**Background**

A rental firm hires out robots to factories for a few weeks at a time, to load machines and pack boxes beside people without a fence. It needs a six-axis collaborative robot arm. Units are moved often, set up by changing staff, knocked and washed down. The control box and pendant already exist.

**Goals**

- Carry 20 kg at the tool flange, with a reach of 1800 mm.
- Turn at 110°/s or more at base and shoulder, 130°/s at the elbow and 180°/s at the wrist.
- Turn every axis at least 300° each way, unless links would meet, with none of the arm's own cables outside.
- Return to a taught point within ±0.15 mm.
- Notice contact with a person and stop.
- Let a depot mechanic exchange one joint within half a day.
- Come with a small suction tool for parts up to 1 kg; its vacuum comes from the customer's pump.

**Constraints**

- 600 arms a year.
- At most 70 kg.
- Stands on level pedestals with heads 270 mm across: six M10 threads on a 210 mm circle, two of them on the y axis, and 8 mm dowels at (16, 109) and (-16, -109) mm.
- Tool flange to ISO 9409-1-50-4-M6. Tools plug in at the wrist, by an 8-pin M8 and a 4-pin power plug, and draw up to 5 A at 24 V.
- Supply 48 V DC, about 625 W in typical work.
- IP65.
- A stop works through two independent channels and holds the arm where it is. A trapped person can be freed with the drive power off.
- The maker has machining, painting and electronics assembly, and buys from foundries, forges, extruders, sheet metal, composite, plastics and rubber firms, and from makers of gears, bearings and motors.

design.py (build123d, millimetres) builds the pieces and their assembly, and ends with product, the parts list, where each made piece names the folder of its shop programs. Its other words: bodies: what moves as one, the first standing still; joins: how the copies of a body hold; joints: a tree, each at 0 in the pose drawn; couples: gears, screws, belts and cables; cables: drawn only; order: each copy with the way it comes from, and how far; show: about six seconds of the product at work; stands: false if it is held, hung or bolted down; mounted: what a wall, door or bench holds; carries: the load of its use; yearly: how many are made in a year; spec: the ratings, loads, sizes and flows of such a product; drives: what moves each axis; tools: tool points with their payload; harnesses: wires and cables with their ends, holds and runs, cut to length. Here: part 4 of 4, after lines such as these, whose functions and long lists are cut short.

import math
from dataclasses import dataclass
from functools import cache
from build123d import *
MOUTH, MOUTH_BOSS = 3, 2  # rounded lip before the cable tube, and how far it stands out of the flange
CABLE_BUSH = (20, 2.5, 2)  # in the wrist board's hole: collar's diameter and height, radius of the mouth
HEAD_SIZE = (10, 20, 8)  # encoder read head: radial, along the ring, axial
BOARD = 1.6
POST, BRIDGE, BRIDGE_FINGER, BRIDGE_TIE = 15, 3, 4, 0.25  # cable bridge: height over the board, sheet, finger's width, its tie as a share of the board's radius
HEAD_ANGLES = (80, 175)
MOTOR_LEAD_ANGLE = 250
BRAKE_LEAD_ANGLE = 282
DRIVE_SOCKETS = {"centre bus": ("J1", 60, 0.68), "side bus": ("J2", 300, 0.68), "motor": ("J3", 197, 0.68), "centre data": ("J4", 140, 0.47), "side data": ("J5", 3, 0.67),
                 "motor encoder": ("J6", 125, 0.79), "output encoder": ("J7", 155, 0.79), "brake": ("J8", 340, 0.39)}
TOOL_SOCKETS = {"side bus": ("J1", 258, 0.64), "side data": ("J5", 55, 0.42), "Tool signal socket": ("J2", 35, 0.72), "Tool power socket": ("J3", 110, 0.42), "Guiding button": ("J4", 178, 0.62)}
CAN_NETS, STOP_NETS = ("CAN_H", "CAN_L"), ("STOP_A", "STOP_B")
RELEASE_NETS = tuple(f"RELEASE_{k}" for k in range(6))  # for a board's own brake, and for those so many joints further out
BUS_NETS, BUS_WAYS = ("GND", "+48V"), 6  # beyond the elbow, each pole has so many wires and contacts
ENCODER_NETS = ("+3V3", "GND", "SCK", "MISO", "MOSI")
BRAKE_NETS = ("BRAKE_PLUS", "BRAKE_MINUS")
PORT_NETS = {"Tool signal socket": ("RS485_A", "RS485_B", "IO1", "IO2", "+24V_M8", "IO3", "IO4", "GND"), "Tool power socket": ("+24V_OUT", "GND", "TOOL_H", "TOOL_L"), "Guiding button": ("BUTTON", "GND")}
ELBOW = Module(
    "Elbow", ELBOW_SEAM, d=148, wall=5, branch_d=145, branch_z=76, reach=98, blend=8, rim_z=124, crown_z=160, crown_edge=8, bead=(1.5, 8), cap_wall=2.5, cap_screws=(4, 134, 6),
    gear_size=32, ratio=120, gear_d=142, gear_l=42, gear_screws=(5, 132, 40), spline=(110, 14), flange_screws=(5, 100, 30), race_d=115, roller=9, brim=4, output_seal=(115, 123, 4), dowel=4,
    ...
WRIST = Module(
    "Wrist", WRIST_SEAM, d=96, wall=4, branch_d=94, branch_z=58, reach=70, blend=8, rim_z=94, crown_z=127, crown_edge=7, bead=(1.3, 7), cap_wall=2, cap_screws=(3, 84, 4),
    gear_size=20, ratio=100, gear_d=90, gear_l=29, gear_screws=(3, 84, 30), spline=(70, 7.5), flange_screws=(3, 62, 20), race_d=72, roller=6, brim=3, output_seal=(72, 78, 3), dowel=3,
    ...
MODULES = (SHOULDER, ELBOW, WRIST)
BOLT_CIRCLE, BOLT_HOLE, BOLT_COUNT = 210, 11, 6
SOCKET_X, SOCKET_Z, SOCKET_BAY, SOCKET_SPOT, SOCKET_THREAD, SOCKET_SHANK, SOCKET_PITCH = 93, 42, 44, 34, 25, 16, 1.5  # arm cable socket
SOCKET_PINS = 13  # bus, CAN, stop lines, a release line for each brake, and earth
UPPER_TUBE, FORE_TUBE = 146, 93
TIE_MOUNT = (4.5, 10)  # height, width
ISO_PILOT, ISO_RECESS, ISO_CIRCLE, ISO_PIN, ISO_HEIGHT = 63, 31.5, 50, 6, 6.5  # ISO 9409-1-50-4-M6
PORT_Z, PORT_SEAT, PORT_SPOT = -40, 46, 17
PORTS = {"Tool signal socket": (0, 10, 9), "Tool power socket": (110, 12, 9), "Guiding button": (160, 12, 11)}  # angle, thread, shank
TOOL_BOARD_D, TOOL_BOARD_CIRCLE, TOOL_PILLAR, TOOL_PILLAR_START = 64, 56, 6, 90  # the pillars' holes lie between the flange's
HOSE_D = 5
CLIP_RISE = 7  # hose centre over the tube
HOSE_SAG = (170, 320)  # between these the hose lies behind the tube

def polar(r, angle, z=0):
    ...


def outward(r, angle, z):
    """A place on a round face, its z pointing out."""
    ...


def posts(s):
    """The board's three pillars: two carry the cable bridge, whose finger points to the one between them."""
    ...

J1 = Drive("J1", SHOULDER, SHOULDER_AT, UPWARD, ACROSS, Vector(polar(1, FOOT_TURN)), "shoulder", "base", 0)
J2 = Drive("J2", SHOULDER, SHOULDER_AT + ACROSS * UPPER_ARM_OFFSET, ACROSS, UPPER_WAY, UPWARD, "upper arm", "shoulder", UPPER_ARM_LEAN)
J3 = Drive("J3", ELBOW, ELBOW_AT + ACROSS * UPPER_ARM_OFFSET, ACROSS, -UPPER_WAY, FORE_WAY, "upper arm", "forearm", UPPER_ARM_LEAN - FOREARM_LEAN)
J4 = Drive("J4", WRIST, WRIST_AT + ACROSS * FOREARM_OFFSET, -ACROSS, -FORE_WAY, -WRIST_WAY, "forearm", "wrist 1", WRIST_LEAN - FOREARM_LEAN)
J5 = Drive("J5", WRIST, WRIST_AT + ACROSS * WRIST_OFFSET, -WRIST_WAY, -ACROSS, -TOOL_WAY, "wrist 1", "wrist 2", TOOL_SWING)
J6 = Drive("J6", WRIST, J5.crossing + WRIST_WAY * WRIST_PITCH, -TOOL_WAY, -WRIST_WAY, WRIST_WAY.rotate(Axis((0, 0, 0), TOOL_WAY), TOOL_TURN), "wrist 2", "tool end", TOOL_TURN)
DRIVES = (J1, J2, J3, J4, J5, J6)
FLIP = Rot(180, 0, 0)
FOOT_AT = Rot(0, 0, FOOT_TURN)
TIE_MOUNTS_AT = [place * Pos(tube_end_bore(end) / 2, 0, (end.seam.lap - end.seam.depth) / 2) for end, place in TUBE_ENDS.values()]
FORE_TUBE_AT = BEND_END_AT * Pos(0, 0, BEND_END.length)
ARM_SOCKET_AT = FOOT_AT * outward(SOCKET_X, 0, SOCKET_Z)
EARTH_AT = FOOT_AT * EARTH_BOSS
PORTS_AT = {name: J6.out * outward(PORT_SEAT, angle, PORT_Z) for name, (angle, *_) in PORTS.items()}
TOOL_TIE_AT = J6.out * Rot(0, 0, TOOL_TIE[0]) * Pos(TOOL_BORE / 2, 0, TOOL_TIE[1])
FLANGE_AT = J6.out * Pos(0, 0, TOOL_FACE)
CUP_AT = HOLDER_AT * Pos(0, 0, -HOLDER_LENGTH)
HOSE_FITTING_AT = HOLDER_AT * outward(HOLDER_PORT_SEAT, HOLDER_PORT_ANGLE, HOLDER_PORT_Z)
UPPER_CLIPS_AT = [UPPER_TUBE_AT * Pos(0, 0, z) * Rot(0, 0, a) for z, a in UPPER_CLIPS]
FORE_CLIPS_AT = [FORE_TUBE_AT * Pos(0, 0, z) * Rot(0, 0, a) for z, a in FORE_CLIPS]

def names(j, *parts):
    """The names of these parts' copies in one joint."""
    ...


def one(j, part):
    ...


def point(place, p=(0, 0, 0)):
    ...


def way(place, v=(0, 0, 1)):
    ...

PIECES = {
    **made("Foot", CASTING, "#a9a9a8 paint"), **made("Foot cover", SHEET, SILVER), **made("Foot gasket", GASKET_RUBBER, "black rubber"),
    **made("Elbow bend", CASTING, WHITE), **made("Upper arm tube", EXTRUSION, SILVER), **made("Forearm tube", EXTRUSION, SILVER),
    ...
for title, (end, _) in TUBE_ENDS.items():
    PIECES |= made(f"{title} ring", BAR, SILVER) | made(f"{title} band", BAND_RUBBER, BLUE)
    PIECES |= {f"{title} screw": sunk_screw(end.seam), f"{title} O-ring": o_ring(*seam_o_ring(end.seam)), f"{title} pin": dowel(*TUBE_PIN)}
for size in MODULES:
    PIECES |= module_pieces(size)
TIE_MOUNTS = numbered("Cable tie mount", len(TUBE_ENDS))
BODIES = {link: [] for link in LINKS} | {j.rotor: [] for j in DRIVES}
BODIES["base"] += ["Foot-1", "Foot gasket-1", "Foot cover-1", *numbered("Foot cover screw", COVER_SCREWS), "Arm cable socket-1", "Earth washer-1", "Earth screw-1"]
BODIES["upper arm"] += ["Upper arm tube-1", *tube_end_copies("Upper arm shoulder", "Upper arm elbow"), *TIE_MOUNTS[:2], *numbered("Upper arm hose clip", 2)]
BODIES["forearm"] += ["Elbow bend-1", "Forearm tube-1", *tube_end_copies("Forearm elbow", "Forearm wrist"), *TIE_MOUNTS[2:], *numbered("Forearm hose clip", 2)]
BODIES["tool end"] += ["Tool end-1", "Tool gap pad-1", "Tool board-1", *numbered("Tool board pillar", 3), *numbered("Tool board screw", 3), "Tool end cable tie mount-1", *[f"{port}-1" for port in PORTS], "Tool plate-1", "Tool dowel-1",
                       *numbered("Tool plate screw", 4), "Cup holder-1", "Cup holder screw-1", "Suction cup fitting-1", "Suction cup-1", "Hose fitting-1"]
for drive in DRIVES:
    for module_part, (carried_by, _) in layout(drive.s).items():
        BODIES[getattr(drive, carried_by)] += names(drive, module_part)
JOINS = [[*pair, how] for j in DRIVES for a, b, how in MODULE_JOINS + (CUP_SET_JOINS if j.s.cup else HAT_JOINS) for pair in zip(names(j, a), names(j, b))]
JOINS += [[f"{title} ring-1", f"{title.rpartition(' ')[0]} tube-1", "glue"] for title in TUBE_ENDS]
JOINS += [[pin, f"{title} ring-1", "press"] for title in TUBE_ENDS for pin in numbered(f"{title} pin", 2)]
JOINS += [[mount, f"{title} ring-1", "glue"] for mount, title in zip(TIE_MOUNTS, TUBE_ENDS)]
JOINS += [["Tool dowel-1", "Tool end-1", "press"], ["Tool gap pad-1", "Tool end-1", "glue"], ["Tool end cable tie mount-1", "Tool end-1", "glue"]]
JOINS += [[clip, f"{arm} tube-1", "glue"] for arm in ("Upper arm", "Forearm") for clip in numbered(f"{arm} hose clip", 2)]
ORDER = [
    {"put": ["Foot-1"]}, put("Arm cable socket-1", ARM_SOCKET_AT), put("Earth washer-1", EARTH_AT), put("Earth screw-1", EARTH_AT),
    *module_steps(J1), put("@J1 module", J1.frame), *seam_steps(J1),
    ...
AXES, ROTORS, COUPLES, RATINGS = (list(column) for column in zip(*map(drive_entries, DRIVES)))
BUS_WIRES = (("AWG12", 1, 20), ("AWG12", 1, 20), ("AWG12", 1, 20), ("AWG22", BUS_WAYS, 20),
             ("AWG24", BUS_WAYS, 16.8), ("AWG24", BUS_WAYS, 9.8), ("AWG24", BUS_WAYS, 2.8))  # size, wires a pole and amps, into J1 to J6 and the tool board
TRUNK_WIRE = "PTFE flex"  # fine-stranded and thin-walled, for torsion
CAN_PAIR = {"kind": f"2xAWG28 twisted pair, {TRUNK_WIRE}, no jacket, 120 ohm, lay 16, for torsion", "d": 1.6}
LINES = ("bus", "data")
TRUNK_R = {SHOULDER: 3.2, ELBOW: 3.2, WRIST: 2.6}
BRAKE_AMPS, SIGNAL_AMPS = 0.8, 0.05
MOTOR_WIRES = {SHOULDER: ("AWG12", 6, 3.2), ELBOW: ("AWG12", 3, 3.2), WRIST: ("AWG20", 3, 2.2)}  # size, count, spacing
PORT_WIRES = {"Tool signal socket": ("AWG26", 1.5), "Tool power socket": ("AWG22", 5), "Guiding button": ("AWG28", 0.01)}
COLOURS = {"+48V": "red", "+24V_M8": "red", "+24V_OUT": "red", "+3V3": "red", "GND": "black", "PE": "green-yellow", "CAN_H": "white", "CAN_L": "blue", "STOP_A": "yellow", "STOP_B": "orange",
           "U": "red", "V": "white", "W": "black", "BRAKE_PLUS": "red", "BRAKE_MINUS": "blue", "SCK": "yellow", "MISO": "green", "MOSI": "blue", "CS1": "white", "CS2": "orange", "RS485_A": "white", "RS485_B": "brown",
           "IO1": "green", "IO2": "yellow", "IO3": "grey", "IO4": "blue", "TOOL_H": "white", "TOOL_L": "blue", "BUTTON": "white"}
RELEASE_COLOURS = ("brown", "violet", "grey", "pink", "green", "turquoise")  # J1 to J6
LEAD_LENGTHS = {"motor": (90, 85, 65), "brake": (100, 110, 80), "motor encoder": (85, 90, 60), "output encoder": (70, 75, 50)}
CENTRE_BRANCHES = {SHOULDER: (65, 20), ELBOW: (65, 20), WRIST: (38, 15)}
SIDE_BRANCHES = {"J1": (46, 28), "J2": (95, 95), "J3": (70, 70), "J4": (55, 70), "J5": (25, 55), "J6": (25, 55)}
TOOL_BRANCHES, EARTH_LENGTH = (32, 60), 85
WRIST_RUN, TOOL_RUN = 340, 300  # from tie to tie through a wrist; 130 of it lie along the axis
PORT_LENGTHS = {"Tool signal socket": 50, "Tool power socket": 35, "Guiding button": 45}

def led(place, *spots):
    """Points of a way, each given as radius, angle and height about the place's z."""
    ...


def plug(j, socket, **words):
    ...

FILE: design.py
def tool_plug(socket, **words):
    return {"board": "Tool board-1", "ref": TOOL_SOCKETS[socket][0], **words}


def pigtail(copy, place, count, pitch, long=6):
    """The wires that a bought unit comes with, in rows; they leave along the place's z."""
    rows, long = math.ceil(count / long), min(count, long)
    pins = {str(k + 1): point(place, (pitch * (k // long - (rows - 1) / 2), pitch * (k % long - (long - 1) / 2), 0)) for k in range(count)}
    return {"on": copy, "by": "lead", "at": point(place), "out": way(place), "pins": pins}


def wire(net, start, end, size, amps):
    insulation = TRUNK_WIRE if size == "AWG12" else "silicone"
    return [net, start, end, f"{size} {COLOURS[net]} {insulation}", SIGNAL_AMPS if net.startswith(("TOOL", "RS485")) else amps]


def lead(name, after, start, length, route, end, nets, size, amps, **cover):
    """A harness of one run, wired pin to pin."""
    return {"name": name, "after": after, "ends": {"unit": start, "plug": end}, "runs": [{"via": ["unit", length, *route, "plug"], **cover}],
            "wires": [wire(net, f"unit.{k}", f"plug.{k}", size, amps) for k, net in enumerate(nets, 1)]}


def joint_leads(j):
    """From motor, brake and read heads, up round the rim of the drive board. The motor's leads lie in their notch before the rear plate closes it."""
    s, rim, top, screwed = j.s, j.s.board[0] / 2, j.s.board_z + BOARD, one(j, "board screw")
    long = {unit_: lengths[MODULES.index(s)] for unit_, lengths in LEAD_LENGTHS.items()}
    size, count, pitch = MOTOR_WIRES[s]
    coils, rise = s.motor[0] / 2 - s.winding[1], rim + 2 * pitch
    winding = pigtail(one(j, "stator"), j.frame * outward(coils, MOTOR_LEAD_ANGLE, s.stack_end + 0.6 * s.winding[0]), count, pitch, 3)
    route = led(j.frame, *[(r, MOTOR_LEAD_ANGLE, z) for r, z in ((coils + 3 * pitch, s.brake_z), (rise, s.plate_z), (rise, s.board_z - 4))])
    leads = [lead(f"{j.name} motor", one(j, "stator"), winding, long["motor"], route, plug(j, "motor", after=screwed), "UVWUVW"[:count], size, 3 * s.ratings[1] / count)]
    coil = pigtail(one(j, "brake body"), j.frame * outward(s.brake[0] / 2, BRAKE_LEAD_ANGLE, s.plate_z - 4), 2, 1.3)
    route = led(j.frame, *[(r, BRAKE_LEAD_ANGLE, z) for r, z in ((rim + 3, s.plate_z), (rim + 3, top), (0.7 * rim, top + 14))], (0.42 * rim, 320, top + 14))
    leads.append(lead(f"{j.name} brake", screwed, coil, long["brake"], route, plug(j, "brake"), BRAKE_NETS, "AWG26", BRAKE_AMPS))
    for k, (port, angle) in enumerate(zip(("motor encoder", "output encoder"), HEAD_ANGLES)):
        head = pigtail(names(j, "read head")[k], j.frame * outward(s.head_r + HEAD_SIZE[0] / 2, angle, s.encoder_z + HEAD_SIZE[2] / 2), 6, 1)
        turn = DRIVE_SOCKETS[port][1] - angle
        route = led(j.frame, (rim + 3, angle + 0.4 * turn, s.board_z - 4), (rim + 3, angle + 0.65 * turn, top + 7), (0.9 * rim, angle + 0.9 * turn, top + 14))
        leads.append(lead(f"{j.name} {port}", screwed, head, long[port], route, plug(j, port, keyed="by the colour of its select wire"),
                          (*ENCODER_NETS, f"CS{k + 1}"), "AWG30", SIGNAL_AMPS, cover="twisted"))
    return leads


def port_lead(port):
    """The crimped pigtail passes the tapped hole first, and then gets its housing."""
    nets, (angle, _, shank) = PORT_NETS[port], PORTS[port]
    start = pigtail(f"{port}-1", PORTS_AT[port] * Pos(0, 0, -shank) * FLIP, len(nets), 1.7, 4)
    route = led(J6.out, (0.3 * TOOL_BOARD_D, (angle + TOOL_SOCKETS[port][1]) / 2, PORT_Z + 16))
    return lead(port, f"{port}-1", start, PORT_LENGTHS[port], route, tool_plug(port, fitted_in_place=True), nets, *PORT_WIRES[port], cover="twisted")


@dataclass
class Fork:
    """Where a trunk parts for the bus and data sockets of a board."""
    name: str
    hold: dict
    plugs: list
    lengths: tuple
    routes: tuple
    onward: list  # the trunk's way from here


def mount_tie(copy, place, bundle):
    return {"tie": copy, "at": point(place, (-TIE_MOUNT[0] - bundle, 0, 0)), "along": way(place)}


def tie(k):
    return mount_tie(TIE_MOUNTS[k], TIE_MOUNTS_AT[k], TRUNK_R[ELBOW])


def post_tie(copy, place, side, bundle, slope):
    """The trunk crosses a post at half its height, on that side."""
    return {"tie": copy, "at": point(place, polar(3.2 + bundle, side, POST / 2)), "along": way(place, polar(1, side + 90, slope))}


def centre_fork(j, **words):
    """Tied under the cable bridge; the trunk goes down the cable tube and twists there."""
    s, rim, top = j.s, j.s.board[0] / 2, j.s.board_z + BOARD
    finger = posts(s)[1]
    hold = {"tie": one(j, "cable bridge"), "at": point(j.frame, polar(BRIDGE_TIE * rim, finger, top + POST - TRUNK_R[s])), "along": way(j.frame, polar(1, finger)), **words}
    return Fork(j.name, hold, [plug(j, f"centre {line}", **words) for line in LINES], CENTRE_BRANCHES[s], (led(j.frame, (0.7 * rim, 122, top + 13)), []),
                led(j.frame, *[(0, 0, z) for z in (top + CABLE_BUSH[1] if s is WRIST else s.tube_end, s.stack_z, s.mouth_z + MOUTH_BOSS)]))


def side_fork(j, tied=None, **words):
    """Tied to the bridge's post, from where the trunk leaves by the housing's branch; or at the tie in the arm tube."""
    s, rim = j.s, j.s.board[0] / 2
    hold = tied or post_tie(one(j, "post"), j.frame * Pos(*posts(s)[0][0], s.board_z + BOARD), 300, TRUNK_R[s], -0.4)
    onward = [] if tied else led(j.frame, (rim + 0.12 * s.d, 12, s.plate_z))
    return Fork(j.name, hold, [plug(j, f"side {line}", **words) for line in LINES], SIDE_BRANCHES[j.name], ([], led(j.frame, (0.85 * rim, 3, s.board_z + 17))), onward)


def trunk(k, after, forks, runs, **more):
    """One length of the bus with the CAN pair, the stop lines and the release lines of the brakes beyond. The first has a single fork and starts at the arm cable socket; the stop lines end at J6."""
    ends, holds, (size, ways, amps) = more.get("ends", {}), more.get("holds", {}), BUS_WIRES[k]
    sides = [{"bus": (end, 0), "data": (end, len(BUS_NETS))} for end in ends]  # each line's end, and the pins before its own
    for fork in forks:
        holds[fork.name] = fork.hold
        sides.append({line: (f"{fork.name} {line}", 0) for line in LINES})
        for line, end, length, route in zip(LINES, fork.plugs, fork.lengths, fork.routes):
            ends[f"{fork.name} {line}"] = end
            cover = {} if fork.onward else {"cover": "braid"}  # sleeved, where it crosses the cast edge between barrel and branch
            runs.append({"via": [f"{fork.name} {line}", length, *route, fork.name], **cover})

    def pins(line, pin):
        return [(side[line][0], str(side[line][1] + pin)) for side in sides]

    def single(line, pin, net, gauge, colour, load):
        return [net, *map(".".join, pins(line, pin)), f"{gauge} {colour} {TRUNK_WIRE}", load]

    bus = [(net, size, COLOURS[net], round(amps / ways, 2)) for net in BUS_NETS for _ in range(ways)]
    signals = [(net, "AWG26", COLOURS[net], SIGNAL_AMPS) for net in STOP_NETS if k < len(DRIVES)]
    signals += [(f"{RELEASE_NETS[n + 1]}>{RELEASE_NETS[n]}" if k else RELEASE_NETS[n], "AWG26", colour, BRAKE_AMPS) for n, colour in enumerate(RELEASE_COLOURS[k:])]
    pair = [[net, *[number for _, number in pins("data", pin)], COLOURS[net], SIGNAL_AMPS] for pin, net in enumerate(CAN_NETS, 1)]
    return {"name": f"Trunk to {forks[-1].name}", "after": after, "ends": ends, "holds": holds, "runs": runs,
            "wires": [single("bus", pin, *core) for pin, core in enumerate(bus, 1)] + [single("data", pin, *core) for pin, core in enumerate(signals, len(pair) + 1)],
            "cables": [{**CAN_PAIR, "from": sides[0]["data"][0], "to": sides[1]["data"][0], "cores": pair}]}


def through_joint(k, after, first, length, route, last):
    return trunk(k, after, [first, last], [{"via": [first.name, length, *route, last.name]}])


INLET_AT = ARM_SOCKET_AT * Pos(0, 0, -SOCKET_SHANK) * FLIP
EARTH_RING = {"on": "Earth screw-1", "by": "ring M4", "at": point(EARTH_AT), "out": way(EARTH_AT, (-1, 0, 0)), "row": way(EARTH_AT)}
TOOL_FORK = Fork("tool", mount_tie("Tool end cable tie mount-1", TOOL_TIE_AT * Rot(90, 0, 0), TRUNK_R[WRIST]), [tool_plug(f"side {line}") for line in LINES], TOOL_BRANCHES,
                 ([], led(J6.out, (12, 270, -28))), led(J6.out, (29, 20, -19)))
# Through the joints the wires lie loose, so that neither way of turning tightens a lay. They make a slack turn round the axis before J1 and J2, and after each wrist
FOOT_LOOP = led(FOOT_AT, (55, 25, 42), (50, 90, 42), (50, 160, 45), (48, 230, 50), (35, 295, 60), (12, 330, 85))
SHOULDER_LOOP = led(J2.out, (58, 325, -50), (56, 280, -36), (52, 220, -26), (50, 160, -25), (45, 100, -36), (22, 70, -47))
WRIST_LOOP = ((0, 0, -24), (13, 90, -32), (27, 110, -22), (26, 170, -15), (26, 230, -15), (25, 285, -19))
TOOL_LOOP = ((0, 0, -18), (14, 240, -23), (27, 200, -16), (28, 140, -15), (28, 80, -15))


def through_wrist(j, laid, length, loop, last, **words):
    """The bus's housing is wider than the cable tube, and gets its crimped contacts after threading."""
    first = centre_fork(j, **words)
    first.plugs[0]["fitted_in_place"] = True
    return through_joint(DRIVES.index(j) + 1, laid, first, length, first.onward + led(j.out, *loop) + last.onward, last)


HARNESSES = [
    lead("Earth", "Earth screw-1", pigtail("Arm cable socket-1", INLET_AT * Pos(5, 0), 1, 0), EARTH_LENGTH, [], EARTH_RING, ["PE"], "AWG16", 0),
    trunk(0, "@J1 module", [centre_fork(J1)], [{"via": ["inlet", 545, *FOOT_LOOP, *centre_fork(J1).onward[::-1], "J1"]}],
          ends={"inlet": pigtail("Arm cable socket-1", INLET_AT * Pos(-2, 0), SOCKET_PINS - 1, 3.5, 4)}),
    through_joint(1, "@J2 module", side_fork(J1), 560, SHOULDER_LOOP + centre_fork(J2).onward[::-1], centre_fork(J2)),
    trunk(2, TIE_MOUNTS[1], [side_fork(J2, tie(0), after="@upper arm"), side_fork(J3, tie(1), after="@J3 module")], [{"via": ["J2", 690, "J3"], "cover": "braid"}]),
    trunk(3, TIE_MOUNTS[3], [centre_fork(J3, after="@forearm"), side_fork(J4, tie(3), after="@J4 module")],
          [{"via": ["J3", 310, *centre_fork(J3).onward, point(J3.out, (20, 0, -55)), "bend"]}, {"via": ["bend", 606, "J4"], "cover": "braid"}], holds={"bend": tie(2)}),
    through_wrist(J4, "@J5 module", WRIST_RUN, WRIST_LOOP, side_fork(J5)),
    through_wrist(J5, "@J6 module", WRIST_RUN, WRIST_LOOP, side_fork(J6)),
    through_wrist(J6, "Tool end cable tie mount-1", TOOL_RUN, TOOL_LOOP, TOOL_FORK, after="@tool end"),
    *[harness for j in DRIVES for harness in joint_leads(j)], *map(port_lead, PORTS)]


def hose_clip(body, place, tube):
    return [body, point(place, (tube / 2 + CLIP_RISE, 0, 0)), way(place)]


HOSE = {"d": HOSE_D, "finish": "black rubber", "through": [
    ["base", [150, 290, 3], [-0.6, -0.8, 0]], ["base", [55, 160, 110], [-0.15, -0.2, 1]],
    ["shoulder", [71, 130, 346], [0.55, -0.15, 0.8]], ["upper arm", [157, 110, 438], [0.8, -0.25, 0.55]],
    *[hose_clip("upper arm", place, UPPER_TUBE) for place in UPPER_CLIPS_AT],
    ["upper arm", [335, 50, 1090], [0.5, -0.35, 0.8]], ["upper arm", [336, -42, 1150], [-0.3, -1, -0.1]], ["upper arm", [302, -100, 1125], [-0.7, -0.5, -0.5]],
    ["forearm", [216, -125, 1050], [-0.7, -0.1, -0.7]], ["forearm", [131, -130, 962], [-0.7, 0, -0.7]],
    *[hose_clip("forearm", place, FORE_TUBE) for place in (FORE_CLIPS_AT[0], *[FORE_TUBE_AT * Pos(0, 0, z) for z in HOSE_SAG], FORE_CLIPS_AT[1])],
    ["wrist 1", [186, -310, 567], [0.8, -0.45, -0.4]], ["wrist 2", [272, -385, 484], [0.3, -0.3, -0.9]],
    ["tool end", point(HOSE_FITTING_AT, (0, 0, 14)), way(HOSE_FITTING_AT, (0, 0, -1))]]}

product = {
    "name": "Six-axis collaborative robot arm, 20 kg, 1800 mm",
    "yearly": 600,
    "pieces": PIECES,
    "bodies": BODIES,
    "joins": JOINS,
    "joints": AXES + ROTORS,
    "couples": COUPLES,
    "drives": RATINGS,
    "tools": [{"on": "Tool end-1", "at": point(FLANGE_AT), "payload_kg": 20}],
    "carries": [{"on": ["Tool end-1"], "newtons": 196}],
    "order": ORDER,
    "harnesses": HARNESSES,
    "cables": [HOSE],
    "stands": False,
    "mounted": ["Foot-1"],
    "show": [{"move": {"J1": -35, "J2": 42, "J3": 55, "J4": 7.5}, "seconds": 1.0},
             {"move": {"J2": 50, "J3": 55, "J4": -0.5}, "seconds": 0.5},
             {"move": {"J1": 30, "J2": 15, "J3": 75, "J4": 20, "J5": 70, "J6": -60}, "seconds": 1.3},
             {"move": {"J1": 95, "J2": 38, "J3": 38, "J4": -5.5, "J5": -2, "J6": 90}, "seconds": 1.3},
             {"move": {"J1": 0, "J2": 0, "J3": 0, "J4": 0, "J5": 0, "J6": 0}, "seconds": 1.9}],
    "spec": {"grams": 60200, "volts": 48, "watts": 625, "ip": 65,  # the arm's 60 kg and the suction tool
             "mates": [["Tool end-1", f"PCD {ISO_CIRCLE}"], ["Foot-1", f"PCD {BOLT_CIRCLE}"]],
             # The pressure is a vacuum, from the user's pump
             "flows": [{"of": "air", "bar": 0.8, "in": point(CUP_AT, (0, 0, -6)), "out": point(HOSE_FITTING_AT, (0, 0, 12)), "bore": 2}]},
}
